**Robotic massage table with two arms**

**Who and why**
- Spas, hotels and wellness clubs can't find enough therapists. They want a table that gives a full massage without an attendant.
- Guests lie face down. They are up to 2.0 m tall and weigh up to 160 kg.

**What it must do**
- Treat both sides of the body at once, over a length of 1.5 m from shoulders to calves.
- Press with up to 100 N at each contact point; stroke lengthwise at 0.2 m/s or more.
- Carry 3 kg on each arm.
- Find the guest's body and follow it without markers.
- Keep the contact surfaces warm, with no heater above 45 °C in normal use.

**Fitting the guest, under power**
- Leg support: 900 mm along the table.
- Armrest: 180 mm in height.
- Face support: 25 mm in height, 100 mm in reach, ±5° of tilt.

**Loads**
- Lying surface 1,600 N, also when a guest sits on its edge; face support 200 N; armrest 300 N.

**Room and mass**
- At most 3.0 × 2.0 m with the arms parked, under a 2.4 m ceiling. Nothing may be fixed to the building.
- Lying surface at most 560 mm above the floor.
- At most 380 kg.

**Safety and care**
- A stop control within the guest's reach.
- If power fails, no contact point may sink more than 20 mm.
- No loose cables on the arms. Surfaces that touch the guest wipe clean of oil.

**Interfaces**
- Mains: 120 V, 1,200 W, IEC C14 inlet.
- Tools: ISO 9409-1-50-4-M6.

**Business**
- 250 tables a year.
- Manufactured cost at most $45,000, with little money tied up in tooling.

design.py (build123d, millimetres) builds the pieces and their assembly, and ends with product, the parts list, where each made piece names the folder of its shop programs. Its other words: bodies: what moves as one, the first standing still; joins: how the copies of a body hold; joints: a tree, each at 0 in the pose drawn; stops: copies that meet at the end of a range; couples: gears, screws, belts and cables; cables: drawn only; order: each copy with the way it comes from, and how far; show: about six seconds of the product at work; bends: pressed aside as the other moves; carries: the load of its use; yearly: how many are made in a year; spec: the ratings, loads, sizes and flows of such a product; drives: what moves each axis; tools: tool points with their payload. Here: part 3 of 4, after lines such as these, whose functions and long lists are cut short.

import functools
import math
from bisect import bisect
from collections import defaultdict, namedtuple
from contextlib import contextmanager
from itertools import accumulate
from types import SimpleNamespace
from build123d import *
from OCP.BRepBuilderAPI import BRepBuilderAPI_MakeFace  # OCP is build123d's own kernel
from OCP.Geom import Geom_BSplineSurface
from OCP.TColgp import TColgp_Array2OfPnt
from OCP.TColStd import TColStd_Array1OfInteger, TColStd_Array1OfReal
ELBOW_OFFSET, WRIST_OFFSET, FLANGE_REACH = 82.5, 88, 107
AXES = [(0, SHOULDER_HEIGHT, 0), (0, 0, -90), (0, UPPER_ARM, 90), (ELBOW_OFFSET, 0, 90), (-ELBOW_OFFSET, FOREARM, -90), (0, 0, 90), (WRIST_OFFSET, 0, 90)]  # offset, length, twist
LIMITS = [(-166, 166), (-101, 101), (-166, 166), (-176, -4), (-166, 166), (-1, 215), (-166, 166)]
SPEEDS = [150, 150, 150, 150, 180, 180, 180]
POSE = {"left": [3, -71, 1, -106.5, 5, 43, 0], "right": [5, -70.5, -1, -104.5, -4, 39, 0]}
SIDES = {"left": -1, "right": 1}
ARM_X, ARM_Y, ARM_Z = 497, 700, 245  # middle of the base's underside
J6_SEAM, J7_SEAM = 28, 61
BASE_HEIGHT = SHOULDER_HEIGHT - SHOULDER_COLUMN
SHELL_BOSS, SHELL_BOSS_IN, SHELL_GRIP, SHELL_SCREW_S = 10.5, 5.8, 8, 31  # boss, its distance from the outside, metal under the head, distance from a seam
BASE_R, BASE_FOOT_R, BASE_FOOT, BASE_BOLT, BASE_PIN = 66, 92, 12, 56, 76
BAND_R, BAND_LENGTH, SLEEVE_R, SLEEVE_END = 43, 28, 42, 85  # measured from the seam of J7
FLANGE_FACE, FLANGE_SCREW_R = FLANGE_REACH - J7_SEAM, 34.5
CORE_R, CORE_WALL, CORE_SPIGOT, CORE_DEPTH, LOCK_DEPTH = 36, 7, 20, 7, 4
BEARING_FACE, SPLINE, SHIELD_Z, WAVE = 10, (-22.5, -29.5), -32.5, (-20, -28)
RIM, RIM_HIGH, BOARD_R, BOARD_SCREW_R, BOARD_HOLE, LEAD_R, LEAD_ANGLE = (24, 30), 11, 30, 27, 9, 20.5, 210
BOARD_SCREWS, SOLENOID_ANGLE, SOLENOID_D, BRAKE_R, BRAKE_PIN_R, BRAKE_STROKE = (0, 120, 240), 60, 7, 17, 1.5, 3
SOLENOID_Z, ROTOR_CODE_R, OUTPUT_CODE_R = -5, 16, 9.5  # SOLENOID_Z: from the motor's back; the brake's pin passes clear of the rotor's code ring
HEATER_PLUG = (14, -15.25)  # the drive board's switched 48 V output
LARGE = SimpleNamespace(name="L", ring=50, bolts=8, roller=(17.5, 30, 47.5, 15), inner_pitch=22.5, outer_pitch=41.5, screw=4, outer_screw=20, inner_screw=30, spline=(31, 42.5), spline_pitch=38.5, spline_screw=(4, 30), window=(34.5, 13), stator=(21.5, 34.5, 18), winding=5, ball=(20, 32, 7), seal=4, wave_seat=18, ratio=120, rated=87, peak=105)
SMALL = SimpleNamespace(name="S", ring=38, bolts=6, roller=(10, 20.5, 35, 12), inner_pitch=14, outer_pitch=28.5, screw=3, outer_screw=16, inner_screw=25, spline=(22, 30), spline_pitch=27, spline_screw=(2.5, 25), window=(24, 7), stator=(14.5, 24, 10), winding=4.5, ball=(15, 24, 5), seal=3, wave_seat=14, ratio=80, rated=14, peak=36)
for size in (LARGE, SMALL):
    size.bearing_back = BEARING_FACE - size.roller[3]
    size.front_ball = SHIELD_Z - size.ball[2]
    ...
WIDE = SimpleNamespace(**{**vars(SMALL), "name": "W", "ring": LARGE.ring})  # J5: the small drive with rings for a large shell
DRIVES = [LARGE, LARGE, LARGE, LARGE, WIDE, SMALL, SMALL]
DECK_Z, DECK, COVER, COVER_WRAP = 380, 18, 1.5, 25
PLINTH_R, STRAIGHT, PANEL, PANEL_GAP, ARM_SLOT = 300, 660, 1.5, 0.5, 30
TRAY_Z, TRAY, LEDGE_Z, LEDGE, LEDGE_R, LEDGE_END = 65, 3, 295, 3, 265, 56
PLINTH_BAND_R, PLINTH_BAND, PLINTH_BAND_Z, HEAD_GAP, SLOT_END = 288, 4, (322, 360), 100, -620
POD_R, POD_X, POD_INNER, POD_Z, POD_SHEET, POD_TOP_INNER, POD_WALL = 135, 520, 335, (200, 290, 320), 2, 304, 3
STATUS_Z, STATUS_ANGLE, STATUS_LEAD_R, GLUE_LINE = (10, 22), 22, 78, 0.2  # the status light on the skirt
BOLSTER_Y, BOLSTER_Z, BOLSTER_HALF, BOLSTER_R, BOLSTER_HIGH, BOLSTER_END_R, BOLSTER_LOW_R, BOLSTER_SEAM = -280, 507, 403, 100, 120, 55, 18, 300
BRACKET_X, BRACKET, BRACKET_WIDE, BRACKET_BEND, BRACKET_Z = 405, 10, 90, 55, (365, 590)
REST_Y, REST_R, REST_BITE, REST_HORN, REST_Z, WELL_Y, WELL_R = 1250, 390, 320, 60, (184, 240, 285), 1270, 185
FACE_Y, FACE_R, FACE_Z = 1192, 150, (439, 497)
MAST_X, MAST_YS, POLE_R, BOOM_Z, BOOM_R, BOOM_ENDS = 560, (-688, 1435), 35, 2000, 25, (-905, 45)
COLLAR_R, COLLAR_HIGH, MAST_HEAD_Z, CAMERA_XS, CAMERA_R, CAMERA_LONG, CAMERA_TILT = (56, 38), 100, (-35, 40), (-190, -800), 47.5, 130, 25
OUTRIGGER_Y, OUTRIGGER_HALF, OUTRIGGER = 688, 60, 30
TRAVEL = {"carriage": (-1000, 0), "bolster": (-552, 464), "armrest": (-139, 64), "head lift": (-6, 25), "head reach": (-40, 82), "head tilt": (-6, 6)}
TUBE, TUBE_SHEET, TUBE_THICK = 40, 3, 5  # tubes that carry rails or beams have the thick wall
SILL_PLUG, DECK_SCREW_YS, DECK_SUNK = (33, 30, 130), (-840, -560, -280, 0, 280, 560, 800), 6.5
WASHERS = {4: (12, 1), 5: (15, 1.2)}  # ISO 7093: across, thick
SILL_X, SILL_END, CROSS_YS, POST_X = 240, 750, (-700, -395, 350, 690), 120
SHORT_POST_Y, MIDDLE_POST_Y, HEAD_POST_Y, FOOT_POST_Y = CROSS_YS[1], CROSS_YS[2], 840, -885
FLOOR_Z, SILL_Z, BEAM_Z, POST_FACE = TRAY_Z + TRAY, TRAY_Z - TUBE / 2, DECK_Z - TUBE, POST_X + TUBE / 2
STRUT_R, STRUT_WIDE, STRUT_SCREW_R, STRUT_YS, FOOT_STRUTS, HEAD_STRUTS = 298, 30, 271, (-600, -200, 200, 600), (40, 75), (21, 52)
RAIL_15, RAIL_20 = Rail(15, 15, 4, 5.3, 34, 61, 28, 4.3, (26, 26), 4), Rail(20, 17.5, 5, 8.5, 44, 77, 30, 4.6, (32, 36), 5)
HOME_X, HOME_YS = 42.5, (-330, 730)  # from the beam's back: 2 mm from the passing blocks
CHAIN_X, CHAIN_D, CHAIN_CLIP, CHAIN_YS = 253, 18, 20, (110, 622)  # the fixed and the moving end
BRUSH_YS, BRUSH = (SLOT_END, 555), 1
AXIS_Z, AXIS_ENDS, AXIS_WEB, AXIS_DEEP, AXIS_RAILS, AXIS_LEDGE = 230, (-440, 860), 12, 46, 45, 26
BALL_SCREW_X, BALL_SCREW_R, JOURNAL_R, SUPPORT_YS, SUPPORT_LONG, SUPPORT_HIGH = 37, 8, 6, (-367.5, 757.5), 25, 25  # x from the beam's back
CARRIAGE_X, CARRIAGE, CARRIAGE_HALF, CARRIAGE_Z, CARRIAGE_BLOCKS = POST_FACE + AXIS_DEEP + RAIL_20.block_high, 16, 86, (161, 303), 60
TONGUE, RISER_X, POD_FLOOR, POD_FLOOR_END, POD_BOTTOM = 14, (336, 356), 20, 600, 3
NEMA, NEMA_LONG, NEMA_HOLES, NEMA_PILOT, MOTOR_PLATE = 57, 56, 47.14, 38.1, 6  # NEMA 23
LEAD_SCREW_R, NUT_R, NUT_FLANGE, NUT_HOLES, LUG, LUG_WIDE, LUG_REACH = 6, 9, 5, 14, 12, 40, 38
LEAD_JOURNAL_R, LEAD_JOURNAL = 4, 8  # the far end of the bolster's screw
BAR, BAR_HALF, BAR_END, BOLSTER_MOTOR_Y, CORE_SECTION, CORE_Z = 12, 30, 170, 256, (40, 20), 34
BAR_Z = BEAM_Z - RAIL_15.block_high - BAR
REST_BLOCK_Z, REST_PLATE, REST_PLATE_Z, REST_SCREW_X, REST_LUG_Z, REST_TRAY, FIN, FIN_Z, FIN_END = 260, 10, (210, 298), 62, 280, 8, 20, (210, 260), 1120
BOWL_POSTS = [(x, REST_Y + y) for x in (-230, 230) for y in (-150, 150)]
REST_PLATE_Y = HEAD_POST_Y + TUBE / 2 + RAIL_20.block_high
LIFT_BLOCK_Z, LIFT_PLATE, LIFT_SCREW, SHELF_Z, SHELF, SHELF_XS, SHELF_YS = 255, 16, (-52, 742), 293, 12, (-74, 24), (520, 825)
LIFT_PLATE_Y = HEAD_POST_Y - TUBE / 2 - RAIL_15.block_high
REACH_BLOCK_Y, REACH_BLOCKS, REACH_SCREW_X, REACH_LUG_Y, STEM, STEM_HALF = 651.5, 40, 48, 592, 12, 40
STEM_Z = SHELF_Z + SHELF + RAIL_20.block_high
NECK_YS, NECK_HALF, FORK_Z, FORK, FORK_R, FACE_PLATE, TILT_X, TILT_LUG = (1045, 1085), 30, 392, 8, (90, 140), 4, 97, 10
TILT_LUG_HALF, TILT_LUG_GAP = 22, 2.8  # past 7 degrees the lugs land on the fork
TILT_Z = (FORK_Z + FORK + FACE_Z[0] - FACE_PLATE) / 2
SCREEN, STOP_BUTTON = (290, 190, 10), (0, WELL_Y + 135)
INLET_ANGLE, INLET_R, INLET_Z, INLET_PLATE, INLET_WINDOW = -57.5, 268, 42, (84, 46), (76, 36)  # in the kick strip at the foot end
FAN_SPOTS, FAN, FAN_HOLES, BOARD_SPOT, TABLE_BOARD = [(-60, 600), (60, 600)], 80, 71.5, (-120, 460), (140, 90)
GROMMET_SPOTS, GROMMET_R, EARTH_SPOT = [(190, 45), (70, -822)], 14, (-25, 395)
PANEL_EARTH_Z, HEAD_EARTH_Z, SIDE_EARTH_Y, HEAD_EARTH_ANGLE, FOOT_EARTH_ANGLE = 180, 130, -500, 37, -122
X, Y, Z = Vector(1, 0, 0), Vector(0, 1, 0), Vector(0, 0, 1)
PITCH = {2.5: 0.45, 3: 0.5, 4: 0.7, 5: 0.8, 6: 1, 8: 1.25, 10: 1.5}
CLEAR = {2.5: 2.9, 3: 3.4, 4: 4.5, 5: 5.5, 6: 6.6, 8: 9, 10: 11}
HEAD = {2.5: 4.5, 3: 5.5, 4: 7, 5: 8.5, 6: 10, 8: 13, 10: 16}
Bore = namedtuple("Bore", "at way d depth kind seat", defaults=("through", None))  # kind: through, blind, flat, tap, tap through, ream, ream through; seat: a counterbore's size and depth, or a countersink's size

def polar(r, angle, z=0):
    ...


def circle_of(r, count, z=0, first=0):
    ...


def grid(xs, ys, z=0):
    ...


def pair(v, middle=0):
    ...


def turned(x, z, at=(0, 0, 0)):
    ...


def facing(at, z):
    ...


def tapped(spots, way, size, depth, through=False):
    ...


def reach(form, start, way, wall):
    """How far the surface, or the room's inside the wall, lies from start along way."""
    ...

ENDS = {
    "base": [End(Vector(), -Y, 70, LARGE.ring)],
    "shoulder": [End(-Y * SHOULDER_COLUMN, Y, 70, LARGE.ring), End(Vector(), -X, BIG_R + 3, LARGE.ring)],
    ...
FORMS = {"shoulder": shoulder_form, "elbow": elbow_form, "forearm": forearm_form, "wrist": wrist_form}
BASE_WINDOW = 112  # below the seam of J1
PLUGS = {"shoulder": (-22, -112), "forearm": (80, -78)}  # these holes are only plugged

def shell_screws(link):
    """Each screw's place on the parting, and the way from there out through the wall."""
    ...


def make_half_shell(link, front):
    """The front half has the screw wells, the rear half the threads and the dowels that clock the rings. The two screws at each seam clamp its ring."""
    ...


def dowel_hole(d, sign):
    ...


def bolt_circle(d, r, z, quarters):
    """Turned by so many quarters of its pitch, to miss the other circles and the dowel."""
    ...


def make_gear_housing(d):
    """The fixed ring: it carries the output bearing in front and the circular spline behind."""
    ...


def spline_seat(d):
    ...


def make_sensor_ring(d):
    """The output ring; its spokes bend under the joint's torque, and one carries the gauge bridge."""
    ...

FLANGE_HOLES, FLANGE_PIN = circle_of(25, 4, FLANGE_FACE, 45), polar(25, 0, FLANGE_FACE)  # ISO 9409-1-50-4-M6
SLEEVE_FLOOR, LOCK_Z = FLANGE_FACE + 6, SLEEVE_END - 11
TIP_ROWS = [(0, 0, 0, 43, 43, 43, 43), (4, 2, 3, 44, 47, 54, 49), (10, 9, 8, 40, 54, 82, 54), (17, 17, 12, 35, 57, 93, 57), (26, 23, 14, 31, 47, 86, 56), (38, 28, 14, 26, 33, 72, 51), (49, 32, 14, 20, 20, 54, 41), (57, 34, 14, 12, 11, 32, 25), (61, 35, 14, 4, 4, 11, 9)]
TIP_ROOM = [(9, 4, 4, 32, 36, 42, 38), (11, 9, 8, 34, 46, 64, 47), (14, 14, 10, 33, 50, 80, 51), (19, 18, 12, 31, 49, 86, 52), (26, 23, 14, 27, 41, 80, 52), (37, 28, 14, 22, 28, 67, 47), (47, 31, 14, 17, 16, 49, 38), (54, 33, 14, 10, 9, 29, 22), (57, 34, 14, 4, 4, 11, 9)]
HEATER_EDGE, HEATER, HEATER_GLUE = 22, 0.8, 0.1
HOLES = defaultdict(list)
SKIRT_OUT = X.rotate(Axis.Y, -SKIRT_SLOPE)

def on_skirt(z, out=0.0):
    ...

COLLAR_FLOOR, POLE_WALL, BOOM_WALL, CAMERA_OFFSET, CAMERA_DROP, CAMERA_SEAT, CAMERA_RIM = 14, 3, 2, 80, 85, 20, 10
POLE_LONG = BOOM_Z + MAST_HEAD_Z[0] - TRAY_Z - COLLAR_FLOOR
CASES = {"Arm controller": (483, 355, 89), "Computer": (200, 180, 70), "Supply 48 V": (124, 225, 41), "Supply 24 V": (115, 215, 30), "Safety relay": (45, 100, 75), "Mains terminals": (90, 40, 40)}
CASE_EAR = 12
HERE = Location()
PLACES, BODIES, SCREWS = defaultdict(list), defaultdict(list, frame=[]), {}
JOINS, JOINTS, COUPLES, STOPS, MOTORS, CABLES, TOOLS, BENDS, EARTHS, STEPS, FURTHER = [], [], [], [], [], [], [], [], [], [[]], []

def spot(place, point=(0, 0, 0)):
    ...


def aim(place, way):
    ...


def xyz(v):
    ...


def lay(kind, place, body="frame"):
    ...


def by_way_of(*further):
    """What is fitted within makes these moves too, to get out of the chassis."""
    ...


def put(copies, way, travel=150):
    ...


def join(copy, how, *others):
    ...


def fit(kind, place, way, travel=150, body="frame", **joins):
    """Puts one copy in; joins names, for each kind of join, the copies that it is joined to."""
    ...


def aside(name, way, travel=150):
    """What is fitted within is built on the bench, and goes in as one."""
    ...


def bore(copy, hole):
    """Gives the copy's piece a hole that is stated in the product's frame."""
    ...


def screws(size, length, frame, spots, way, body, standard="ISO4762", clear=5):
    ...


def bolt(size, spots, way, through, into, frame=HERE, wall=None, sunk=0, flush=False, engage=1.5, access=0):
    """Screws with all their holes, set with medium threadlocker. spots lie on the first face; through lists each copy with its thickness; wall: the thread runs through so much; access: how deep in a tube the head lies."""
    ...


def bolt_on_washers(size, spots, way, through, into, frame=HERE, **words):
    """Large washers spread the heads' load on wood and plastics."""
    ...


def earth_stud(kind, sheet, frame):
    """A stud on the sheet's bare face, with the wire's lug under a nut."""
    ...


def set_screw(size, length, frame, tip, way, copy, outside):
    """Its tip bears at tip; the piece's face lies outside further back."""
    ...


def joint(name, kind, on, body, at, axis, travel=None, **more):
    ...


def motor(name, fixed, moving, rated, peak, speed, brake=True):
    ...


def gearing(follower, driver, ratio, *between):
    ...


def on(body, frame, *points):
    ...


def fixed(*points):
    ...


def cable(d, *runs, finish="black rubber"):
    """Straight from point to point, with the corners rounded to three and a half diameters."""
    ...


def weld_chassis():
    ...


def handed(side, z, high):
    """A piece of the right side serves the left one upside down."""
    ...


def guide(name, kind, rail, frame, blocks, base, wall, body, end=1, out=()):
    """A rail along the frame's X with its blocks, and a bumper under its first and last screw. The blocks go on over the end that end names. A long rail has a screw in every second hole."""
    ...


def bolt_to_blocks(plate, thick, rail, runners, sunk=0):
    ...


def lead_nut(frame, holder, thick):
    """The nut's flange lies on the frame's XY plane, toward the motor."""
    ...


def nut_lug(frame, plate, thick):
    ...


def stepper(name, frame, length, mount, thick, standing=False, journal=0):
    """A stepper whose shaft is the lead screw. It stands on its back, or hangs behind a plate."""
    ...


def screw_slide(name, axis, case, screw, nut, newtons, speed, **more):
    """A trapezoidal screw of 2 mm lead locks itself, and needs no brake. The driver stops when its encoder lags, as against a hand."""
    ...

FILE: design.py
def mount_bolster_slide(t):
    runners = [guide("bolster", "Bolster rail", RAIL_15, turned(Y, -Z, (s * POST_X, BOLSTER_Y, BEAM_Z)), [0], t.beams[s], TUBE_THICK, "bolster", out=[-X * s * 60, Y * 12, Z * 120])[0] for s in (-1, 1)]
    bar = fit("Cross bar", turned(Y, X, (0, BOLSTER_Y, BAR_Z + BAR / 2)), X, 500, "bolster")
    bolt_to_blocks(bar, BAR, RAIL_15, runners)
    axis_z = BAR_Z + BAR + LUG_REACH
    nut = nut_lug(turned(X, -Y, (0, BOLSTER_Y + LUG / 2, axis_z)), bar, BAR)
    face = Vector(0, FOOT_POST_Y + TUBE / 2, axis_z)
    bore(t.bridge, Bore(face, -Y, 2 * LEAD_JOURNAL_R + 2, TUBE_SHEET, "ream through"))
    fit("Screw bush", facing(face, Y), Y, 20, snap=t.bridge)
    screw_slide("bolster", Y, *stepper("bolster", t.motor_plate.place, BOLSTER_MOTOR_Y - face.Y + LEAD_JOURNAL - 2, t.motor_plate, MOTOR_PLATE, journal=LEAD_JOURNAL), nut, 400, 25)  # its brackets share their way with the arms' bases: the controller keeps them apart
    t.brackets = []
    for turn in (180, 0):
        side = Pos(0, BOLSTER_Y) * Rot(0, 0, turn)
        riser = fit("Bolster riser", side * Pos(BAR_END - 10, 0, (BAR_Z + BAR + BRACKET_Z[0]) / 2), Z, body="bolster")
        t.brackets.append(fit("Bolster bracket", side, Z, body="bolster"))
        bolt(6, grid([BAR_END - 10], (-20, 0, 20), BAR_Z), Z, [(bar, BAR), (riser, BRACKET_Z[0] - BAR_Z - BAR)], t.brackets[-1], side, BRACKET)


def mount_armrest_slide(t):
    runners = [guide("armrest", "Armrest rail", RAIL_20, turned(Z, Y, (s * POST_X, HEAD_POST_Y + TUBE / 2, REST_BLOCK_Z)), [0], t.posts[s][2], TUBE_THICK, "armrest", out=[-X * s * 60, Z * 330])[0] for s in (-1, 1)]
    axis = Pos(REST_SCREW_X, REST_PLATE_Y - LUG_REACH)
    case, screw = stepper("armrest", axis * Pos(0, 0, FLOOR_Z + NEMA_LONG), 238, t.tray, TRAY, True)
    with aside("armrest slide", Z, 200):
        plate = fit("Armrest plate", turned(X, -Y, (0, REST_PLATE_Y + REST_PLATE, 0)), Z, body="armrest")
        t.fin = fit("Armrest fin", turned(Y, X, (-FIN / 2, 0, 0)), Y, body="armrest")
        bolt(10, [(0, REST_PLATE_Y, z) for z in pair(13, sum(FIN_Z) / 2)], Y, [(plate, REST_PLATE)], t.fin)
        nut = nut_lug(axis * Pos(0, 0, REST_LUG_Z) * Rot(0, 0, 180), plate, REST_PLATE)
    bolt_to_blocks(plate, REST_PLATE, RAIL_20, runners)
    screw_slide("armrest", Z, case, screw, nut, 800, 10, after={"head lift": 20})  # the two travels overlap: the controller raises the headrest first

def mount_headrest(t):
    runners = [guide("head lift", "Lift rail", RAIL_15, turned(Z, -Y, (s * POST_X, HEAD_POST_Y - TUBE / 2, LIFT_BLOCK_Z)), [0], t.posts[s][2], TUBE_THICK, "head lift", end=-1, out=[-X * s * 50, Z * 200])[0] for s in (-1, 1)]
    plate = fit("Lift plate", turned(X, -Y, (0, LIFT_PLATE_Y, 0)), [-Y * 100, -Z * 137, X * 450], body="head lift")
    with by_way_of(-Z * 130, X * 450):
        bolt_to_blocks(plate, LIFT_PLATE, RAIL_15, runners)
    lifter = stepper("head lift", Pos(*LIFT_SCREW, FLOOR_Z + NEMA_LONG), 214, t.tray, TRAY, True)
    axis = turned(-X, Y, (REACH_SCREW_X, 0, STEM_Z - LUG_REACH)) * Rot(0, 0, 180)
    with aside("headrest shelf", Z, 200):
        shelf = fit("Shelf", Pos(0, 0, SHELF_Z), Z, body="head lift")
        lift_nut = lead_nut(Pos(*LIFT_SCREW, SHELF_Z) * Rot(0, 0, 90), shelf, SHELF)
        end = fit("Reach motor plate", axis * Pos(0, 0, SHELF_YS[0] - MOTOR_PLATE), -Y, body="head lift")
        bolt(5, [(x, SHELF_YS[0] - MOTOR_PLATE, SHELF_Z + SHELF / 2) for x in (-16, 9)], Y, [(end, MOTOR_PLATE)], shelf)
        pusher = stepper("head reach", end.place, 186, end, MOTOR_PLATE)
        runners = guide("head reach", "Reach rail", RAIL_20, turned(Y, Z, (0, REACH_BLOCK_Y, SHELF_Z + SHELF)), pair(REACH_BLOCKS), shelf, SHELF, "head reach")
    bolt(6, grid((-62, -40, -18, 17), [LIFT_PLATE_Y - LIFT_PLATE / 2], SHELF_Z + SHELF), -Z, [(shelf, SHELF)], plate, sunk=6.3)
    screw_slide("head lift", Z, *lifter, lift_nut, 800, 8)
    with aside("headrest stem", [Y * 130, Z * 200]):
        stem = fit("Head stem", Pos(0, 0, STEM_Z), Z, body="head reach")
        nut = nut_lug(axis * Pos(0, 0, REACH_LUG_Y - LUG / 2), stem, STEM)
    bolt_to_blocks(stem, STEM, RAIL_20, runners)
    screw_slide("head reach", Y, *pusher, nut, 400, 15)
    neck = fit("Head neck", Pos(0, sum(NECK_YS) / 2, (STEM_Z + STEM + FORK_Z) / 2), Z, body="head reach")
    face = Pos(0, FACE_Y)
    fork = fit("Head fork", face * Pos(0, 0, FORK_Z), Z, body="head reach")
    bolt(6, grid(pair(18), pair(9, sum(NECK_YS) / 2), FORK_Z + FORK), -Z, [(fork, FORK), (neck, FORK_Z - STEM_Z - STEM)], stem, wall=STEM)
    t.speakers = [fit("Speaker", face * Pos(polar(115, angle, FORK_Z + FORK)), Z, body="head reach", glue=fork) for angle in (-135, -45)]
    outer = TILT_X + TILT_LUG / 2 + 1
    pivot = fit("Pivot block", face * turned(Y, X, (-outer - TILT_LUG, 0, TILT_Z)), Z, body="head reach")
    bolt(4, grid([-outer - TILT_LUG / 2], pair(9), FORK_Z), Z, [(fork, FORK)], pivot, face)
    with aside("face plate", Z):
        t.face_plate = fit("Face plate", face * Pos(0, 0, FACE_Z[0] - FACE_PLATE), Z, body="head tilt")
        lugs = [fit("Tilt lug", face * turned(-Y, X, (x - TILT_LUG / 2, 0, TILT_Z)), -Z, body="head tilt") for x in pair(TILT_X)]
        for lug, x in zip(lugs, pair(TILT_X)):
            bolt(4, grid([x], pair(15), FACE_Z[0]), -Z, [(t.face_plate, FACE_PLATE)], lug, face, flush=True)
    fit("Tilt pin", face * facing((-outer - TILT_LUG - 2, 0, TILT_Z), X), -X, 40, "head tilt")
    t.servo, shaft = put([lay(kind, face * Pos(outer, 0, TILT_Z), body) for kind, body in (("Tilt servo", "head reach"), ("Tilt shaft", "head tilt"))], X, 50)
    bolt(4, grid([outer + 8, outer + 24], [-16, 12], FORK_Z), Z, [(fork, FORK)], t.servo, face)
    for lug, x, tip in zip(lugs, pair(TILT_X), (3.98, 3)):
        set_screw(5, 16, face, Vector(x, tip, TILT_Z), -Y, lug, TILT_LUG_HALF - tip)
    joint("head tilt", "hinge", "head reach", "head tilt", (0, FACE_Y, TILT_Z), -X, TRAVEL["head tilt"])
    motor("head tilt", t.servo, shaft, 5, 7, 5, brake=False)  # its worm locks itself


CASE_SPOTS = [("Arm controller", 0, -605), ("Arm controller", 0, -180), ("Computer", -110, 170), ("Supply 48 V", 56, 190), ("Supply 24 V", 180, 190), ("Safety relay", 170, 480), ("Mains terminals", 40, 430)]


def mount_electrics(t):
    for kind, x, y in CASE_SPOTS:
        wide, long, _ = CASES[kind]
        case = fit(kind, Pos(x, y, FLOOR_Z), [Z * 5, X * (-600 if x < 0 else 600)] if y < MIDDLE_POST_Y else Z, 100)
        bolt(3, grid(pair(min(wide / 2 - 10, 180 if wide > 150 else 25)), pair(long / 2 + CASE_EAR / 2), 2), -Z, [(case, 2)], t.tray, case.place, TRAY)
    for x, y in FAN_SPOTS:
        fan = fit("Fan", Pos(x, y, FLOOR_Z), Z, 100)
        bolt(3, grid(pair(FAN_HOLES / 2), pair(FAN_HOLES / 2), 25), -Z, [(fan, 25)], t.tray, fan.place, TRAY)
    out = aim(t.inlet_plate.place, Z)
    t.inlet = fit("Mains inlet", t.inlet_plate.place * Pos(0, 0, TRAY), out, 70)
    bolt(3, grid(pair(29.5), [0], 3), -Z, [(t.inlet, 3)], t.inlet_plate, t.inlet.place, TRAY)
    for x, y in GROMMET_SPOTS:
        fit("Grommet", Pos(x, y, TRAY_Z), Z, 30, press=t.tray)
    earth_stud("Steel stud", t.tray, Pos(*EARTH_SPOT, FLOOR_Z))
    corners = grid(pair(TABLE_BOARD[0] / 2 - 5, BOARD_SPOT[0]), pair(TABLE_BOARD[1] / 2 - 5, BOARD_SPOT[1]), FLOOR_Z)
    spacers = put([lay("Spacer", Pos(p)) for p in corners], Z, 50)
    board = fit("Table board", Pos(*BOARD_SPOT, FLOOR_Z + 8), Z, 100)
    for p, spacer in zip(corners, spacers):
        bolt(3, [p + Z * 9.6], -Z, [(board, 1.6), (spacer, 8)], t.tray, wall=TRAY)


def mount_carriage(t, side):
    s, name = SIDES[side], side + " carriage"
    section = lambda y: turned(X * s, Y, (s * POST_FACE, y, AXIS_Z))
    along = lambda y: section(y) * Pos(BALL_SCREW_X, 0)
    pod = Pos(0, ARM_Y) * Rot(0, 0, 90 - 90 * s)
    with aside(side + " rail beam", X * s, 300):
        beam = fit("Rail beam", section(sum(AXIS_ENDS) / 2), Z)

        def support(y, way):
            block = fit("Screw support", along(y), way)
            bolt(6, grid([8], pair(23)), -X, [(block, SUPPORT_HIGH + 8)], beam, block.place, AXIS_WEB, 1.5, engage=1.4)

        support(SUPPORT_YS[0], X * s)
        with aside(side + " screw and nut", [Y * 60, X * s * 100]):
            screw, nut = put([lay("Ball screw", along(SUPPORT_YS[0]), side + " ball screw"), lay("Ball nut", along(ARM_Y - 15), name)], Z)
            nut_block = fit("Nut block", nut.place, Y, 200, name)
            bolt(5, [polar(19, a, -10) for a in (30, 150, 210, 330)], Z, [(nut, 10)], nut_block, nut.place)
        support(SUPPORT_YS[1], Y)
        fit("Lock nut", along(SUPPORT_YS[0] - SUPPORT_LONG / 2 - 8.1), -Y, 40, screw.body)
        coupling = fit("Coupling", along(SUPPORT_YS[0] - 25), -Y, 100, screw.body, clamp=screw)
        end = fit("Servo plate", section(AXIS_ENDS[0] - 10), -Y)
        bolt(6, grid([35], pair(AXIS_RAILS)), Z, [(end, 10)], beam, end.place)
        case, shaft = put([lay("Servo case", along(AXIS_ENDS[0] - 10)), lay("Servo shaft", along(AXIS_ENDS[0] - 10), screw.body)], -Y, 60)
        bolt(5, circle_of(35, 4, -8, 45), Z, [(case, 8)], end, case.place, 10)
        join(coupling, "clamp", shaft)
        runners = [r for z in pair(AXIS_RAILS, AXIS_Z) for r in guide(name, "Carriage rail", RAIL_20, turned(Y, X * s, (s * (POST_FACE + AXIS_DEEP), ARM_Y, z)), pair(CARRIAGE_BLOCKS), beam, None, name)]
        plate = fit("Carriage plate", pod * turned(Y, X, (CARRIAGE_X, 0, 0)), X * s, body=name)
        bolt_to_blocks(plate, CARRIAGE, RAIL_20, runners, 5.3)
        bolt(6, [(CARRIAGE_X + CARRIAGE, y, z) for y in pair(7) for z in pair(12, AXIS_Z)], -X, [(plate, CARRIAGE)], nut_block, pod)
        for y in HOME_YS:
            switch = fit("Home switch", Pos(s * (POST_FACE + HOME_X), y, AXIS_Z + AXIS_RAILS + AXIS_LEDGE / 2), Z)
            bolt(3, grid([0], pair(9), 8), -Z, [(switch, 8)], beam, switch.place, sunk=3.2)
    for post in t.posts[s]:
        heads = [Vector(s * (POST_FACE - TUBE_THICK), post.place.position.Y, z) for z in pair(20, AXIS_Z)]
        for p in heads:
            bore(post, Bore(p - X * s * (TUBE - TUBE_THICK), X * s, HEAD[8] + 2, TUBE_THICK))
        bolt(8, heads, X * s, [(post, TUBE_THICK)], beam, wall=AXIS_WEB, engage=1.3, access=TUBE)
    clip = fit("Chain clip", Pos(s * CHAIN_X, CHAIN_YS[0], FLOOR_Z) * Rot(0, 0, 90 - 90 * s), Z, 60)
    bolt(3, [(CHAIN_CLIP / 2 + 5, 0, 3)], -Z, [(clip, 3)], t.tray, clip.place, TRAY)
    joint(name, "slide", "frame", name, nut.place.position, Y, TRAVEL["carriage"])
    joint(screw.body, "hinge", "frame", screw.body, screw.place.position, -Y)
    gearing(screw.body, name, 360 / 10, screw, nut)
    motor(name, case, shaft, 700, 2100, 250)
    return plate, pod


def close_plinth(t):
    def strut(frame):
        post = fit("Strut", frame, aim(frame, X), 60)
        bolt(3, [(STRUT_SCREW_R, 0, TRAY_Z)], Z, [(t.tray, TRAY)], post, frame, TRAY)
        return post

    def screw_down(posts, *layers):
        for post in posts:
            bolt(3, [(STRUT_SCREW_R, 0, LEDGE_Z + LEDGE)], -Z, layers, post, post.place, TRAY)

    def lock(posts, panel):
        """Mains wiring lies behind an end panel, so it opens only with a tool. The screws sit halfway up, so that one head panel serves both sides."""
        for post in posts:
            bolt(3, [(PLINTH_R, 0, (TRAY_Z + LEDGE_Z + LEDGE) / 2)], -X, [(panel, PLINTH_R - STRUT_R)], post, post.place, TRAY)

    def hang(kind, place, way, travel, middle, angle, z=PANEL_EARTH_Z, **joins):
        """A panel gets its earth stud on the bench."""
        with aside(f"{kind.lower()} {len(PLACES[kind]) + 1}", way, travel):
            panel = fit(kind, place, Z, **joins)
            sag = 0 if kind == "Side panel" else 0.09
            earth_stud("Aluminium stud", panel, turned(-Z, polar(-1, angle), Y * middle + polar(PLINTH_R - PANEL - sag, angle, z)))
        return panel

    for s in (-1, 1):
        side = Rot(0, 0, 90 - 90 * s)
        posts = [strut(side * Pos(0, y)) for y in STRUT_YS]
        panel = hang("Side panel", side, X * s, 80, SIDE_EARTH_Y, 90 - 90 * s)
        screw_down(posts, (fit("Side ledge", side * Pos(0, 0, LEDGE_Z + PANEL), X * s, 80), LEDGE - PANEL), (panel, PANEL))
        posts = [strut(Pos(0, STRAIGHT) * Rot(0, 0, 90 - s * (90 - a))) for a in HEAD_STRUTS]
        ledge = fit("Head ledge", Pos(0, STRAIGHT) * handed(s, LEDGE_Z, LEDGE), X * s + Y * 0.5)
        screw_down(posts, (ledge, LEDGE))
        lock(posts, hang("Head panel", handed(s, TRAY_Z, LEDGE_Z + LEDGE - TRAY_Z), X * s + Y, 150, STRAIGHT, 90 - s * (90 - HEAD_EARTH_ANGLE), HEAD_EARTH_Z, glue=[ledge, t.tray]))  # strips of hook-and-loop tape, so that it pulls off for service once its screws are out
        fit("Light strip", Pos(s * (PLINTH_R - 10), 0, TRAY_Z - 6), X * s, 50, glue=t.tray)
    foot = Pos(0, -STRAIGHT) * Rot(0, 0, 180)
    posts = [strut(foot * Rot(0, 0, a)) for angle in FOOT_STRUTS for a in (angle, 180 - angle)]
    ledge = fit("Foot ledge", foot * Pos(0, 0, LEDGE_Z), -Y, 320)
    screw_down(posts, (ledge, LEDGE))
    lock(posts, hang("Foot panel", Pos(0, 0, TRAY_Z) * Rot(0, 0, 180), -Y, 320, -STRAIGHT, FOOT_EARTH_ANGLE, glue=[ledge, t.tray]))  # hook-and-loop tape


def mount_pod(t, side, plate, pod):
    s, body, out, top = SIDES[side], plate.body, aim(pod, X), CARRIAGE_Z[1] + TONGUE
    with aside(side + " pod", out):
        floor = fit("Pod floor", pod * Pos(0, 0, ARM_Z - POD_FLOOR), Z, body=body)
        riser = fit("Carriage riser", pod * turned(X, -Y, (sum(RISER_X) / 2, 0, (ARM_Z + CARRIAGE_Z[1]) / 2)), Z, body=body)
        tongue = fit("Carriage tongue", pod * Pos(0, 0, CARRIAGE_Z[1]), Z, body=body)
        bolt(8, grid([sum(RISER_X) / 2], (-70, -25, 25, 70), top), -Z, [(tongue, TONGUE), (riser, CARRIAGE_Z[1] - ARM_Z)], floor, pod, POD_FLOOR, 8.3)
    bolt(8, grid([CARRIAGE_X + CARRIAGE / 2], (-60, -20, 20, 60), top), -Z, [(tongue, TONGUE)], plate, pod)
    clip = fit("Chain clip", turned(-X * s, -Z, (s * CHAIN_X, CHAIN_YS[1], CARRIAGE_Z[1])), [-Y * 40, Z * 200], body=body)
    with by_way_of(-Y * 60, Z * 200):
        bolt(3, [(CHAIN_CLIP / 2 + 5, 0, 3)], -Z, [(clip, 3)], tongue, clip.place)
    brush = fit("Slot brush", Pos(s * (PLINTH_BAND_R - PLINTH_BAND), sum(BRUSH_YS) / 2) * Rot(0, 0, 90 - 90 * s), -out, 10, glue=t.bands[s])
    BENDS.append([brush.name, tongue.name])
    with aside(side + " pod skirt", -Z, 100):
        bottom = fit("Pod bottom", pod * Pos(0, 0, ARM_Z - POD_FLOOR - POD_BOTTOM), Z, body=body)
        fit("Pod skirt", pod * Pos(POD_INNER, 0, POD_Z[0]) * Rot(0, 0, -90), Z, body=body, weld=bottom)
    bolt(5, grid((385, 575), pair(35), ARM_Z - POD_FLOOR - POD_BOTTOM), Z, [(bottom, POD_BOTTOM)], floor, pod)

    def cover():
        lid = fit("Pod top", pod * Pos(0, 0, POD_Z[1]), Z, body=body)
        bolt_on_washers(4, grid([POD_TOP_INNER + 16], pair(55), POD_Z[2] + 0.1), -Z, [(lid, POD_WALL + 0.1)], tongue, pod, wall=TONGUE)
        collar = fit("Base skirt", pod * Pos(ARM_X, 0, POD_Z[2] + GLUE_LINE), Z, body=body, glue=lid)
        fit("Status light", collar.place, out, 20, body, glue=collar)

    return floor, cover


# ---------------------------------------------------------------- arms
# Each link: its shell, where that lies in the link's frame, the end that takes the last joint's output, and the end that holds the next drive
LINKS = [("base", turned(X, -Y, (0, 0, BASE_HEIGHT)), None, 0), ("shoulder", turned(Y, X), 0, 1), ("shoulder", turned(-Z, X), 1, 0), ("elbow", turned(Y, X), 0, 1), ("elbow", turned(Z, X, (-ELBOW_OFFSET, 0, 0)), 1, 0), ("forearm", turned(Y, X), 0, 1), ("wrist", turned(X, -Z), 1, 0)]
PLUG_R, PLUG_HIGH, RIB_LIFT = 21, 7, 15.5


def arm_frames(side):
    frames = [Pos(SIDES[side] * ARM_X, ARM_Y, ARM_Z) * Rot(0, 0, 90 + 90 * SIDES[side])]
    for (offset, length, twist), angle in zip(AXES, POSE[side]):
        frames.append(frames[-1] * Rot(twist, 0, 0) * Pos(offset, 0, length) * Rot(0, 0, angle))
    return frames


def build_drive(name, d, still, output, parent, child):
    """A joint's cartridge. still and output are the frames of its two rings."""
    n, wide, rotor, ahead = " L" if d is LARGE else " S", " " + d.name, name + " rotor", aim(still, Z)
    front = lambda kind, body, frame=still, **joins: fit(kind, frame, ahead, 110, body, **joins)
    behind = lambda kind, body, frame, **joins: fit(kind, frame, -ahead, 30, body, **joins)
    back = Pos(0, 0, d.back)

    def bearing(z, way):
        return put([lay("Rotor bearing outer" + n, still * Pos(0, 0, z), parent), lay("Rotor bearing inner" + n, still * Pos(0, 0, z), rotor)], way, 30)

    housing = front("Motor housing" + n, parent)
    stator = front("Stator" + n, parent, glue=housing)
    with aside(rotor, ahead, 70):
        shaft = front("Rotor shaft" + n, rotor)
        magnets = fit("Rotor" + n, still, -ahead, 50, rotor, glue=shaft)
        rear_rings, front_rings = bearing(d.back + 1, -ahead), bearing(d.front_ball, ahead)
    shield = front("Bearing shield" + n, parent, press=front_rings[0])
    join(housing, "press", rear_rings[0])
    join(shaft, "press", rear_rings[1], front_rings[1])
    front("Lip seal" + n, parent, press=shield)
    wheel = behind("Brake wheel", rotor, still * back, press=shaft)  # the shaft's front end is still bare, and stands on the anvil
    generator, _, flexspline = put([lay("Wave generator" + n, still, rotor), lay("Circular spline" + n, still, parent), lay("Flexspline" + n, output, child)], ahead, 40)
    join(generator, "press", shaft)
    ring = front("Gear housing" + wide, parent)
    screws(*d.spline_screw, still, bolt_circle(d, d.spline_pitch, spline_seat(d), 3), -Z, parent)
    put([lay("Output bearing outer" + n, still, parent), lay("Output bearing inner" + n, output, child)], ahead, 30)
    screws(d.screw, d.outer_screw, still, bolt_circle(d, d.outer_pitch, BEARING_FACE - d.screw - 0.4, 1), -Z, parent)
    with aside(name + " output", ahead, 110):  # the ring lies with its hub's front on a flat anvil, which stops the tube flush
        sensor = front("Sensor ring" + wide, child, output)
        tube = behind("Cable tube" + n, child, output, press=sensor)
    screws(d.screw, d.inner_screw, output, bolt_circle(d, d.inner_pitch, 19, 0), -Z, child)
    front("Gauge bridge", child, output * Pos(d.window[0], 0, 19), glue=sensor)
    for frame, body, holder, sign in [(still, parent, ring, -1)] + [(output, child, sensor, 1)] * (d is not SMALL):
        hole = dowel_hole(d, sign)
        fit("Ring dowel", frame * facing(hole.at + hole.way * hole.depth, X), aim(frame, X), 15, body, press=holder)
    behind("Rotor code ring", rotor, still * back, glue=wheel)
    behind("Output code ring", child, output * back, glue=tube)
    brake = still * facing(Z * (d.back + SOLENOID_Z), polar(1, SOLENOID_ANGLE))
    solenoid, pin = put([lay("Brake solenoid", brake, parent), lay("Brake pin", brake, name + " brake")], aim(brake, Z), 20)
    join(solenoid, "press", housing)
    behind("Drive board", parent, still * Pos(0, 0, d.board) * Rot(180, 0, 0))
    screws(2.5, 6, still, [polar(BOARD_SCREW_R, a, d.board - 1.6) for a in BOARD_SCREWS], Z, parent)
    gearing(rotor, name, -d.ratio, generator, flexspline)
    return SimpleNamespace(motor=(stator, magnets), solenoid=solenoid, pin=pin)


def build_arm(side, floor, cover):
    frames = arm_frames(side)
    bodies = [floor.body] + [f"{side} link {k}" for k in range(1, 8)]
    shells = [frame * link[1] for frame, link in zip(frames, LINKS)]
    ring_frame = lambda k, end, sign: shells[k] * turned(-Z if (e := ENDS[LINKS[k][0]][end]).ring else X, e.way * sign, e.at)
    stills = [ring_frame(k, link[3], -1) for k, link in enumerate(LINKS)]
    outputs = [ring_frame(k, LINKS[k][2], 1) for k in range(1, 7)] + [frames[7] * Pos(0, 0, J7_SEAM)]
    fronts, axes, units = [aim(shell, Z) for shell in shells], [aim(still, Z) for still in stills], {}

    def half(k, front, *way):
        link = LINKS[k][0]
        shell = fit(f"{link.capitalize()} {'front' if front else 'rear'}", shells[k], list(way) or fronts[k] * (1 if front else -1), 160, bodies[k])
        if link in PLUGS and not front:
            fit("Shell plug", shells[k] * Pos(*PLUGS[link], -reach(FORMS[link], (*PLUGS[link], 0), (0, 0, -1), 0)), -fronts[k], 10, bodies[k], snap=shell)

    def drive(k, lift):
        """A cartridge is lowered over the open half, and its groove laid on the rib."""
        with aside(f"{side} J{k + 1} drive", [lift * RIB_LIFT, axes[k] * 130]):
            units[k] = build_drive(f"{side} J{k + 1}", DRIVES[k], stills[k], outputs[k], bodies[k], bodies[k + 1])

    def screw_up(k):
        screws(4, 16, shells[k], [p + Z * SHELL_GRIP for p, _ in shell_screws(LINKS[k][0])], -Z, bodies[k], clear=60)

    def link(k, *way):
        half(k, False, *way)
        drive(k, fronts[k])
        half(k, True)
        screw_up(k)

    for z in pair(BASE_PIN):
        at = spot(shells[0], (0, -BASE_HEIGHT, z))
        bore(floor, Bore(at, -Z, 6, 10, "ream"))
        fit("Base dowel", Pos(at - Z * 10), Z, 20, floor.body, press=floor)
    with aside(side + " base", Z, 120):
        link(0)
    spots = [Vector(x, BASE_FOOT - BASE_HEIGHT, z) for x in pair(BASE_BOLT) for z in pair(BASE_BOLT)]
    for p in spots:
        bore(floor, tapped([spot(shells[0], p - Y * BASE_FOOT)], -Z, 8, POD_FLOOR, True)[0])
    screws(8, 30, shells[0], spots, -Y, bodies[0])
    cover()
    link(1)
    link(2, -fronts[2] * 20, axes[1] * 150)
    half(3, True)  # the two elbow links hook round each other, so both fronts go on before either rear
    drive(3, -fronts[3])
    half(4, True, fronts[4] * RIB_LIFT, axes[3] * 150)
    with aside(side + " elbow rear", -fronts[4], 160):
        half(4, False)
        drive(4, fronts[4])
    half(3, False)
    screw_up(3)
    screw_up(4)
    link(5)
    half(6, True, -fronts[6] * 160)
    screws(3, 12, shells[6], circle_of(FLANGE_SCREW_R, 4, 0, 45), Z, bodies[6], clear=60)
    drive(6, -fronts[6])
    half(6, False)
    screw_up(6)
    mount_tool(side, outputs[6], bodies[7])
    for k, d in enumerate(DRIVES):
        name, axis = f"{side} J{k + 1}", aim(frames[k + 1], Z)
        joint(name, "hinge", bodies[k], bodies[k + 1], stills[k].position, axis, [limit - POSE[side][k] for limit in LIMITS[k]])
        joint(name + " rotor", "hinge", bodies[k], name + " rotor", stills[k].position, axis)
        solenoid, pin = units[k].solenoid, units[k].pin
        joint(pin.body, "slide", bodies[k], pin.body, spot(pin.place, Z * RIM[0]), aim(pin.place, -Z), (0, BRAKE_STROKE), holds_by=[solenoid.name, pin.name])
        motor(name, *units[k].motor, d.rated, d.peak, SPEEDS[k])
    return SimpleNamespace(bodies=bodies, shells=shells, stills=stills, outputs=outputs)


def mount_tool(side, frame, body):
    out, seat = aim(frame, Z), frame * Pos(0, 0, SLEEVE_END)
    flange = fit("Tool flange", frame, out, 60, body)
    screws(3, 12, frame, circle_of(FLANGE_SCREW_R, 4, BAND_LENGTH, 45), -Z, body, clear=60)
    fit("Flange dowel", frame * Pos(FLANGE_PIN - Z * 7), out, 20, body, press=flange)
    fit("Tool sleeve", frame, out, 60, body)
    screws(6, 16, frame, [p + Z * 6 for p in FLANGE_HOLES], -Z, body, clear=60)
    with aside(side + " tip", out, 40):
        tip = fit(side.capitalize() + " tip", seat, out, 40, body)
        fit(side.capitalize() + " tip heater", seat, -out, 70, body, glue=tip)  # rolled up, it goes in through the neck
        fit("Tip core", seat, -out, 40, body, glue=tip)
    screws(5, 10, frame, [Vector(CORE_R - LOCK_DEPTH - 0.03 + 10, 0, LOCK_Z)], -X, body, "ISO4026")
    TOOLS.append({"on": tip.name, "at": xyz(spot(seat, (TIP_ROWS[-1][1], -SIDES[side] * TIP_ROWS[-1][2], TIP_ROWS[-1][0]))), "payload_kg": 3})


# ---------------------------------------------------------------- cushions and masts
def upholster(t):
    lower = fit("Pad lower cover", HERE, Z, 300)
    deck = fit("Deck", Pos(0, 0, DECK_Z), Z, 300, glue=lower)  # hook-and-loop tape, so that the pad lifts off and bares the deck's screws
    for s, beam in t.beams.items():
        for p in grid([s * POST_X], DECK_SCREW_YS, DECK_Z + DECK):
            bore(deck, Bore(p, -Z, CLEAR[5], DECK, "through", (WASHERS[5][0] + 1, DECK_SUNK)))
        bolt_on_washers(5, grid([s * POST_X], DECK_SCREW_YS, DECK_Z + DECK - DECK_SUNK), -Z, [(deck, DECK - DECK_SUNK)], beam, wall=TUBE_THICK)
    t.pad = fit("Pad foam", HERE, Z, 300)
    t.pad_cover = fit("Pad cover", HERE, Z, 300, glue=t.pad, sew=lower)
    bolster = Pos(0, BOLSTER_Y, BOLSTER_Z)
    with aside("bolster cushion", Z):
        core = fit("Bolster core", bolster * turned(Y, X, (0, 0, CORE_Z)), Z, body="bolster")
        foam = fit("Bolster foam", bolster, X, 820, "bolster", overmould=core)
        middle = fit("Bolster cover", bolster, X, 720, "bolster", glue=foam)
        for turn in (180, 0):
            fit("Bolster end cover", bolster * Rot(0, 0, turn), polar(1, turn), 120, "bolster", sew=middle, glue=foam)
    for bracket in t.brackets:
        outer = BRACKET_X + BRACKET
        bolt(6, grid([outer], pair(11), BOLSTER_Z + CORE_Z), -X, [(bracket, BRACKET)], core, bracket.place, flush=True, engage=2)
        fit("Bracket pad", bracket.place * turned(Y, X, (outer, 0, 0)), aim(bracket.place, X), 20, "bolster", glue=bracket)
    with aside("armrest tray", [Z * 20, Y * 500]):
        tray = fit("Armrest tray", Pos(0, 0, REST_Z[1] - REST_TRAY), Z, body="armrest")
        screen = fit("Screen", Pos(0, WELL_Y, REST_Z[1]), Z, body="armrest")
        bolt(4, grid(pair(50), pair(50), -REST_TRAY), Z, [(tray, REST_TRAY)], screen, screen.place, engage=1)  # VESA 100
        fit("Stop button", Pos(*STOP_BUTTON, REST_Z[1]), Z, 60, "armrest")
        fit("Button nut", Pos(*STOP_BUTTON, REST_Z[1] - REST_TRAY), -Z, 50, "armrest")
    bolt(6, grid([0], (1020, 1050, 1080, 1110), REST_Z[1]), -Z, [(tray, REST_TRAY)], t.fin, flush=True, engage=1.5)
    posts = put([lay("Bowl post", Pos(x, y, REST_Z[1] - REST_TRAY), "armrest") for x, y in BOWL_POSTS], -Z, 20)
    bowl = fit("Armrest bowl", HERE, -Z, 70, "armrest")
    for post in posts:
        bore(tray, tapped([post.place.position], Z, 4, REST_TRAY, True)[0])
        bolt_on_washers(4, [(post.place.position.X, post.place.position.Y, REST_Z[0])], Z, [(bowl, POD_WALL)], post)
    with aside("armrest cushion", [Z * 30, Y * 500]):
        foam = fit("Armrest foam", HERE, Z, body="armrest", glue=tray)  # hook-and-loop tape
        fit("Armrest cover", HERE, Z, 60, "armrest", glue=foam)
    t.rest_foam = foam
    with aside("face cushion", Z):
        t.face_foam = fit("Face foam", Pos(0, FACE_Y), Z, body="head tilt", glue=t.face_plate)  # hook-and-loop tape
        fit("Face cover", Pos(0, FACE_Y), Z, 70, "head tilt", glue=t.face_foam)


def camera_frames(y):
    """Each pod stands beside the boom and looks in toward the table's middle."""
    inward = -math.copysign(1, y)
    side = Vector(0, inward * math.cos(math.radians(CAMERA_TILT)), math.sin(math.radians(CAMERA_TILT)))
    return [turned(-side, X.cross(side) * inward, Vector(MAST_X + x, y, BOOM_Z) + side * CAMERA_OFFSET) for x in CAMERA_XS]


def raise_mast(t, end, y):
    foot, top = Pos(MAST_X, y, TRAY_Z), Pos(MAST_X, y, BOOM_Z)
    with aside(end + " outrigger", X, 200):
        outrigger = fit(end.capitalize() + " outrigger", Pos(0, 0, TRAY_Z - OUTRIGGER), Z)
        collar = fit("Mast collar", foot, Z)
        bolt(8, circle_of(45, 3, -OUTRIGGER, 15), Z, [(outrigger, OUTRIGGER)], collar, foot)
        under = Vector(MAST_X, y) - (X if end == "foot" else Y) * 85
        bore(outrigger, tapped([under + Z * (TRAY_Z - OUTRIGGER)], Z, 10, 21)[0])
        fit("Levelling foot", Pos(under), -Z, 60)
    root = math.copysign(OUTRIGGER_Y, y)
    heads = [Vector(SILL_X + TUBE / 2 - TUBE_SHEET - SILL_PLUG[0], v, TRAY_Z - OUTRIGGER / 2 - 2) for v in pair(45, root)]
    for p in heads:
        bore(t.sills[1], Bore(Vector(SILL_X - TUBE / 2, p.Y, p.Z), X, HEAD[10] + 2, TUBE_SHEET))
    bolt(10, heads, X, [(t.plugs[y], SILL_PLUG[0]), (t.sills[1], TUBE_SHEET)], outrigger)
    pole = fit("Pole", foot * Pos(0, 0, COLLAR_FLOOR + POLE_LONG / 2), Z, 120)
    for z in (35, 70):
        set_screw(8, 8, foot, Vector(0, POLE_R, z), -Y, collar, COLLAR_R[0] - POLE_R)
    with aside(end + " mast head", Z, 80):
        head = fit("Mast head", top, Z, glue=pole)
        with aside(end + " boom", -X, 120):
            boom = fit(end.capitalize() + " boom", top * turned(Y, X, (sum(BOOM_ENDS) / 2, 0, 0)), Z)
            bore(boom, Bore(spot(top, -Z * BOOM_R), Z, 18, 4))
            pods = []
            for frame in camera_frames(y):
                side, axis = aim(frame, -X), spot(frame, X * CAMERA_OFFSET)
                bore(boom, Bore(axis + side * BOOM_R, -side, 20, 5))
                stub = fit("Camera stub", facing(axis, side), side, 30, weld=boom)
                pods.append(fit("Camera pod", frame, side, 30, weld=stub))
        set_screw(6, 12, top, Z * BOOM_R, -Z, head, MAST_HEAD_Z[1] - BOOM_R)
        for x, way in zip(BOOM_ENDS, (-X, X)):
            fit("Boom cap", top * facing(X * x, way), way, 20, glue=boom)
        for pod in pods:
            down = aim(pod.place, -Z)
            camera = fit("Camera", pod.place * Pos(0, 0, CAMERA_SEAT - CAMERA_DROP), down, 70)
            for out in (X, -X):
                bolt(3, [out * CAMERA_R - Z * CAMERA_RIM / 2], -out, [(pod, 2.55)], camera, camera.place, flush=True)
            fit("Ring light", camera.place, down, 30, glue=camera)


TABLE = weld_chassis()
mount_bolster_slide(TABLE)
mount_electrics(TABLE)
PODS = {side: mount_carriage(TABLE, side) for side in SIDES}
mount_armrest_slide(TABLE)
mount_headrest(TABLE)
close_plinth(TABLE)
ARMS = {side: build_arm(side, *mount_pod(TABLE, side, *PODS[side])) for side in SIDES}
upholster(TABLE)

for end, y in zip(("foot", "head"), MAST_YS):
    raise_mast(TABLE, end, y)
PLUG_SPOT = Vector(400, -420, 0)
fit("Cord connector", TABLE.inlet.place, aim(TABLE.inlet.place, Z), 40, press=TABLE.inlet)  # plugged in, and held by its contacts
fit("Mains plug", Pos(PLUG_SPOT) * Rot(0, 0, 90), Z, 30)


# ================================================================ cables, all
# Supply rails:
#   mains 100-240 V, 10 A: plug, inlet with switch and fuse, terminals; from there both arm controllers and both supplies.
#       Earth goes to a stud of its own on the tray and on each plinth panel, and through the controllers to the arms; the masts are bolted to the chassis on bare faces
#   48 V, 6 A from each arm controller (12 A for a second): through the carriage's drag chain to the board of J1, then from board to board through the drives' tubes, with the bus in the same cable.
#       Each drive board feeds its motor (12 A peak at J1 to J4, 7 A at the wrist) and its brake solenoid, and reads both code rings and the gauge bridge; the heater plug feeds the status light at J1, and the tip's heater at J7
#   48 V, 12.5 A from its supply, through the safety relay: both carriage servos (5 A each at full thrust and speed), which hold their own drivers, encoders and brakes
#   24 V, 14 A from its supply: computer and table board. The board, behind its 7 A fuse, feeds the safety relay, fans, light strips, speakers and home switches, and,
#       through the safety relay, the four steppers and the tilt servo (3 A each, one at a time), which hold their own drivers and encoders
#   from the computer: screen, cameras and ring lights, the table board's link, and Ethernet to the arm controllers
#   the stop button opens the safety relay, which cuts servos and steppers, and has both arm controllers brake their arms and cut their 48 V
# Ways through the links, in the shells' frames, from the last joint to the back of the next drive
LINK_WAYS = [[(45, -BASE_WINDOW, 0)], [(-15, -128, 0), (-58, -72, 0), (-104, -45, 0)], [(-66, -14, 0), (-66, -62, 0), (-38, -88, 0)], [(22, -68, 16), (62, -50, 52), (98, -28, 76)], [(52, -12, 62), (38, -24, 28)], [(30, -192, 0), (66, -145, 0), (84, -70, 0), (114, -42, 0)], [(18, -8, -30), (52, -30, -14)]]


def wire_arm(side, arm):
    s, pod = SIDES[side], PODS[side][1]
    face, beside, y, carriage = CASES["Arm controller"][0] / 2, ARM_Y - CARRIAGE_HALF - 12, CASE_SPOTS[s < 0][2], arm.bodies[0]
    x, low, high = s * CHAIN_X, FLOOR_Z + CHAIN_CLIP / 2, CARRIAGE_Z[1] - CHAIN_CLIP / 2
    cable(6, fixed((s * face, y, 120), (x, y + 60, low), (x, CHAIN_YS[0], low)))
    bend = [("frame", (x, CHAIN_YS[0], low), Y), (carriage, (x, CHAIN_YS[1], low), Y), (carriage, (x, CHAIN_YS[1] + (high - low) / 2, (low + high) / 2), Z), (carriage, (x, CHAIN_YS[1], high), -Y)]
    CABLES.append({"d": CHAIN_D, "finish": "black plastic", "through": [[body, xyz(p), xyz(way)] for body, p, way in bend]})  # the drag chain with the arm's cable in it, drawn round
    feed = on(carriage, HERE, *[(s * u, v, z) for u, v, z in [(CHAIN_X, CHAIN_YS[1], high), (CHAIN_X, beside - 25, high), (CHAIN_X + 5, beside - 30, 310), (330, beside, 310), (385, beside + 20, 273), (385, ARM_Y, 273)]])
    for k, d in enumerate(DRIVES):
        still, output, parent, child = arm.stills[k], arm.outputs[k], arm.bodies[k], arm.bodies[k + 1]
        top, way = d.board - 1.6, on(parent, arm.shells[k], *LINK_WAYS[k])
        near = min((-1, 1), key=lambda sign: (spot(still, (0, sign * PLUG_R, top)) - way[-1][1]).length)
        cable(BUS_D if k else 6, feed, way, on(parent, still, (0, near * (PLUG_R + 12), top - PLUG_HIGH), (0, near * PLUG_R, top - 3)))
        feed = on(parent, still, (0, -near * PLUG_R, top - 3), (0, -near * 11, top - 13), (0, -near, top - 11), (0, -near, -5)) + on(child, output, (0, 0, 15), (0, 0, 34))
        for phase in circle_of(1.1, 3):
            cable(1.5, on(parent, still, *(polar(LEAD_R, LEAD_ANGLE, z) + phase for z in (d.core[1] - d.winding, d.board))), finish="#b5452c rubber")
        for angle in pair(2, SOLENOID_ANGLE):
            cable(1, on(parent, still, *(polar(r, angle, z) for r, z in [(RIM[1] + 1, d.back + SOLENOID_Z), (RIM[1] + 5.5, d.back + SOLENOID_Z), (RIM[1] + 5.5, top - 3), (BOARD_R - 5, top - 3)])))
        cable(1.2, on(child, output, (d.window[0] - 2, 0, 19.3), (d.window[0] - 8, 0, 28), (3, 0, 28), (3, 0, 15)), on(parent, still, (3, 0, -5), (3, 0, top - 6), (PLUG_R - 4, 0, top - 3)))
    heater_plug = Vector(*HEATER_PLUG, -3)
    feed = on(parent, still, heater_plug + Z * top, polar(11, -45, top - 13), (0, -1, top - 11), (0, -1, -5)) + feed[-2:]
    cable(BUS_D, feed, on(child, output, (0, 0, SLEEVE_END + 10), (TIP_ROOM[-1][1], -s * TIP_ROOM[-1][2], SLEEVE_END + TIP_ROOM[-1][0] - HEATER)))
    light, window = on_skirt(sum(STATUS_Z) / 2, 0.1) + Z * POD_Z[2], ARM_Z + BASE_HEIGHT - BASE_WINDOW
    round_the_base = [(STATUS_LEAD_R, 0, window + 15), (55, -70, window + 15), (-55, -70, window + 15), (-100, -20, window + 8), (-90, 0, window + 5), (-40, 0, window + 5)]
    inside = light - SKIRT_OUT * ((light.X - STATUS_LEAD_R) / SKIRT_OUT.X)
    cable(3, on(arm.bodies[0], pod * Pos(ARM_X, 0), light, inside, *round_the_base), on(arm.bodies[0], arm.stills[0], heater_plug + Z * (LARGE.board - 1.6)))


def lead(d, start, level, *way, finish="black rubber"):
    """Up from a terminal to a level, along the way, and to the last point."""
    *plan, end = way
    cable(d, fixed(start, (*start[:2], level), *((x, y, level) for x, y in plan), (*end[:2], level), end), finish=finish)


def terminal(case, x, y):
    kind, u, v = CASE_SPOTS[case]
    return u + x, v + y, FLOOR_Z + CASES[kind][2]


HEADERS = ["lower lights", "upper lights", "home switches", "right servo", "left servo", "computer", "supply", "relay", "speakers", "head tilt", "head reach", "head lift", "armrest", "bolster", "left fan", "right fan"]


def header(name):
    """The table board's plugs stand in two rows."""
    row, k = divmod(HEADERS.index(name), 8)
    return BOARD_SPOT[0] + (k - 3.5) * 15, BOARD_SPOT[1] + (36 if row else -36), FLOOR_Z + 14


def wire_table():
    foot_controller, head_controller, computer, supply_48, supply_24, relay, mains = (functools.partial(terminal, k) for k in range(len(CASE_SPOTS)))
    socket = lambda z: spot(TABLE.inlet.place, (-11, 0, z))
    cable(7, fixed(socket(38), socket(70), (300, -900, 5), (PLUG_SPOT.X, -800, 5), (PLUG_SPOT.X, -620, 5), PLUG_SPOT + Z * 11))
    up = Vector(*GROMMET_SPOTS[1])
    cable(7, fixed(socket(-50), up + Z * INLET_Z, up + Z * 190, (70, -700, 190), (*mains(30, 0)[:2], 190), mains(30, 0)))
    lead(7, mains(15, -10), 200, foot_controller(55, 150))
    lead(7, mains(0, -10), 190, head_controller(40, 150))
    lead(7, mains(-15, -10), 150, supply_48(-30, 90))
    lead(7, mains(-30, 10), 140, (85, 310), supply_24(-30, 65))
    for k, lug in enumerate(EARTHS):
        end, up = spot(lug.place, (14, 0, 1)), aim(lug.place, Z)
        level, inner = 122 if up.Z > 0.5 else end.Z + 2 * k, math.copysign(50 + 3 * k, end.X)
        way = [] if up.Z > 0.5 else [(inner, 430), (inner, min(max(end.Y, -800), 640)), *[(3 * inner, 740)] * (end.Y > 0), tuple(end + up * 25)[:2]]
        lead(3, mains(-40 + 3 * k, 12), level, *way, tuple(end), finish="#8fae2a rubber")
    lead(5, supply_48(35, 90), 163, (90, 400), relay(-10, -40))
    lead(4, supply_24(0, -60), 158, computer(80, -60))
    lead(4, supply_24(-10, 70), 130, (80, 300), (-60, 385), header("supply"))
    lead(5, relay(-10, 10), 160, header("relay"))  # 24 V, its return, and the drives' switched 24 V
    lead(4, computer(60, 70), 155, (-75, 380), header("computer"))
    for k, (controller, s) in enumerate(((foot_controller, 1), (head_controller, -1))):
        lead(5, computer(70 + 12 * k, -75), 178, controller(-40 + 12 * k, 150))
        lead(3, relay(10 * k, 30), 168, (20 + 8 * k, 480), controller(20 + 8 * k, 120))
        servo = Vector(s * (POST_FACE + BALL_SCREW_X), AXIS_ENDS[0] - 100, AXIS_Z - 30)
        lead(5, relay(5 + 8 * k, -30), 163, (s * 88, 420), (s * 88, servo.Y), tuple(servo))
        lead(3, header(HEADERS[3 + k]), 166, (s * 78, 390), (s * 78, servo.Y - 20), tuple(servo - Y * 20))
        lead(3, header(HEADERS[14 + k]), 110, (FAN_SPOTS[k][0], FAN_SPOTS[k][1] - FAN / 2 + 1, FLOOR_Z + 25))
        for y in HOME_YS:
            start, inner = header("home switches"), s * (POST_FACE + HOME_X - 6)
            cable(3, fixed(start, (*start[:2], 150), (s * 92, 400, 150), (s * 92, 400, 292), (s * 92, y, 292), (inner, y, 292)))
        start = header("upper lights")
        cable(3, fixed(start, (*start[:2], 145), (s * 94, 385, 145), (s * 94, 385, 327), (s * 250, 385, 327), (s * 250, 385, 353), (s * (PLINTH_BAND_R - PLINTH_BAND - 6), 385, 353)))
        down = Vector(*GROMMET_SPOTS[0]) + polar(6, 90 + 180 * k)
        cable(3, fixed(header("lower lights"), (*header("lower lights")[:2], 148), (0, 300, 148), down + Z * 148, down + Z * 6, (s * 290, 60, 6), (s * 290, 60, TRAY_Z - 6)))
    lead(5, header("bolster"), 200, (0, 300, BAR_Z + BAR + LUG_REACH - NEMA / 2))
    lead(5, header("head lift"), 145, (LIFT_SCREW[0] - 22, LIFT_SCREW[1], FLOOR_Z + NEMA_LONG))
    lead(5, header("armrest"), 150, (20, 700), (REST_SCREW_X - 22, REST_PLATE_Y - LUG_REACH, FLOOR_Z + NEMA_LONG))
    rise = lambda start, z: fixed(start, (*start[:2], z))
    cable(5, rise(header("head reach"), 130), fixed((REACH_SCREW_X, 560, 130)), on("head lift", HERE, (REACH_SCREW_X, 560, 220), (REACH_SCREW_X, 485, 220), (REACH_SCREW_X, 485, STEM_Z - LUG_REACH - NEMA / 2)))
    fork = FORK_Z + FORK + 8
    speaker = lambda s: [(s * 45, FACE_Y - 45, FORK_Z - 6), (s * 45, FACE_Y - 45, fork), polar(95, s * 45 - 90, fork) + Y * FACE_Y]
    for d, x, end in [(3.5, 35, [(65, FACE_Y - 40, FORK_Z - 6), (65, FACE_Y - 40, TILT_Z), (TILT_X + 25, FACE_Y - 48, TILT_Z), (TILT_X + 25, FACE_Y - 26, TILT_Z)]), (3, 30, speaker(1)), (3, -30, speaker(-1))]:
        s = math.copysign(1, x)
        y = 660 if s > 0 else 570  # the left one crosses behind the lift's screw
        cable(d, rise(header("speakers" if d == 3 else "head tilt"), 140), fixed((s * 85, 520, 140), (s * 85, 520, 230)), on("head reach", HERE, (s * 85, y, 230), (s * 85, y, STEM_Z - 4), (x, y + 60, STEM_Z - 4), (x, 1000, STEM_Z - 4), (x + s * 16, NECK_YS[0], STEM_Z - 4), (x + s * 16, NECK_YS[1], FORK_Z - 6), *end))
    under = REST_Z[1] - REST_TRAY - 12
    for d, s, start, end in [(4, -1, computer(90, 80), [(0, WELL_Y - 40, under), (0, WELL_Y, under), (0, WELL_Y, REST_Z[1])]), (3, 1, relay(-10, 40), [(STOP_BUTTON[0] + 30, WELL_Y, under - 10), (STOP_BUTTON[0], STOP_BUTTON[1] - 11, under - 10)])]:
        x = s * (FIN / 2 + 2.4)
        cable(d, rise(start, 162), fixed((s * 15, 560, 162), (x, 815, 162)), on("armrest", HERE, (x, 850, 200), (x, 860, FIN_Z[1] + 3), (x, 915, FIN_Z[1] + 3), (x, 945, under), (x, FIN_END + 15, under), *end))
    for k, y in enumerate(MAST_YS):
        for n, frame in enumerate(camera_frames(y)):
            shift, start = 5 * (n - 0.5), computer(20 * k + 10 * n, -40)
            hole = Vector(*GROMMET_SPOTS[0]) + polar(6.5, (30, -30, 150, 210)[2 * k + n])
            floor = [(200 + shift, 560), (215, 688 + shift), (380, 688 + shift), (535 + shift, 1100), (520 + shift, y - 50)] if y > 0 else [(200 + shift, -100), (200 + shift, -640), (510, -640 + shift)]
            axis = spot(frame, X * CAMERA_OFFSET)
            cable(4, fixed(start, (*start[:2], 166), hole + Z * 166, hole + Z * 7, *((u, v, 7) for u, v in floor), (MAST_X, y + shift, 7), (MAST_X, y + shift, BOOM_Z + shift), (axis.X + 60, y + shift, BOOM_Z + shift), axis, spot(frame), spot(frame, Z * (CAMERA_SEAT + 40 - CAMERA_DROP))))


BUS_D = 3.5
wire_table()
for side, arm in ARMS.items():
    wire_arm(side, arm)


# ================================================================ pieces: how each is modelled, and what it is
ALU, ALU_SHEET, ALU_CAST, ALU_PROFILE, ALU_HARD = "aluminium 6061-T6", "aluminium 5052-H32", "aluminium A356", "aluminium 6063-T6", "aluminium 7075-T6"
STEEL, STRONG_STEEL, SHAFT_STEEL, STAINLESS = "mild steel S235", "structural steel S355", "steel C45", "stainless steel 304"
WHITE, BLACK, DARK, BLUE, SATIN = "#f1ece2 paint", "#161616 paint", "#2b2c2e paint", "#1b3556 plastic", "aluminium"
SHAPES, PIECES = {}, {}


def made(kind, material, finish, make, *sizes):
    SHAPES[kind] = functools.partial(make, *sizes)
    PIECES[kind] = {"folder": kind.lower().replace(" ", "_"), "material": material, "finish": finish}


def bought(kind, name, grams, finish, make, *sizes, threads=(), **more):
    SHAPES[kind] = functools.partial(make, *sizes)
    holes = [{"male": False, "d": h.d, "pitch": PITCH[h.d], "from": xyz(h.at), "to": xyz(h.at + h.way * h.depth)} for h in [*HOLES[kind], *threads] if isinstance(h, Bore) and "tap" in h.kind]
    listed = holes + [t for t in threads if isinstance(t, dict)]
    PIECES[kind] = {"bought": name, **({"grams": grams} if grams else {}), **({"finish": finish} if finish else {}), **({"threads": listed} if listed else {}), **more}


def thread(male, d, pitch, z0, z1):
    return {"male": male, "d": d, "pitch": pitch, "from": [0, 0, z0], "to": [0, 0, z1]}


# arms
for link in ENDS:
    for half in ("front", "rear"):
        made(f"{link.capitalize()} {half}", ALU_CAST, WHITE, make_half_shell, link, half == "front")
for d in (LARGE, WIDE, SMALL):
    made(f"Gear housing {d.name}", ALU, "black anodised aluminium", make_gear_housing, d)
    made(f"Sensor ring {d.name}", ALU_HARD, "black anodised aluminium", make_sensor_ring, d)
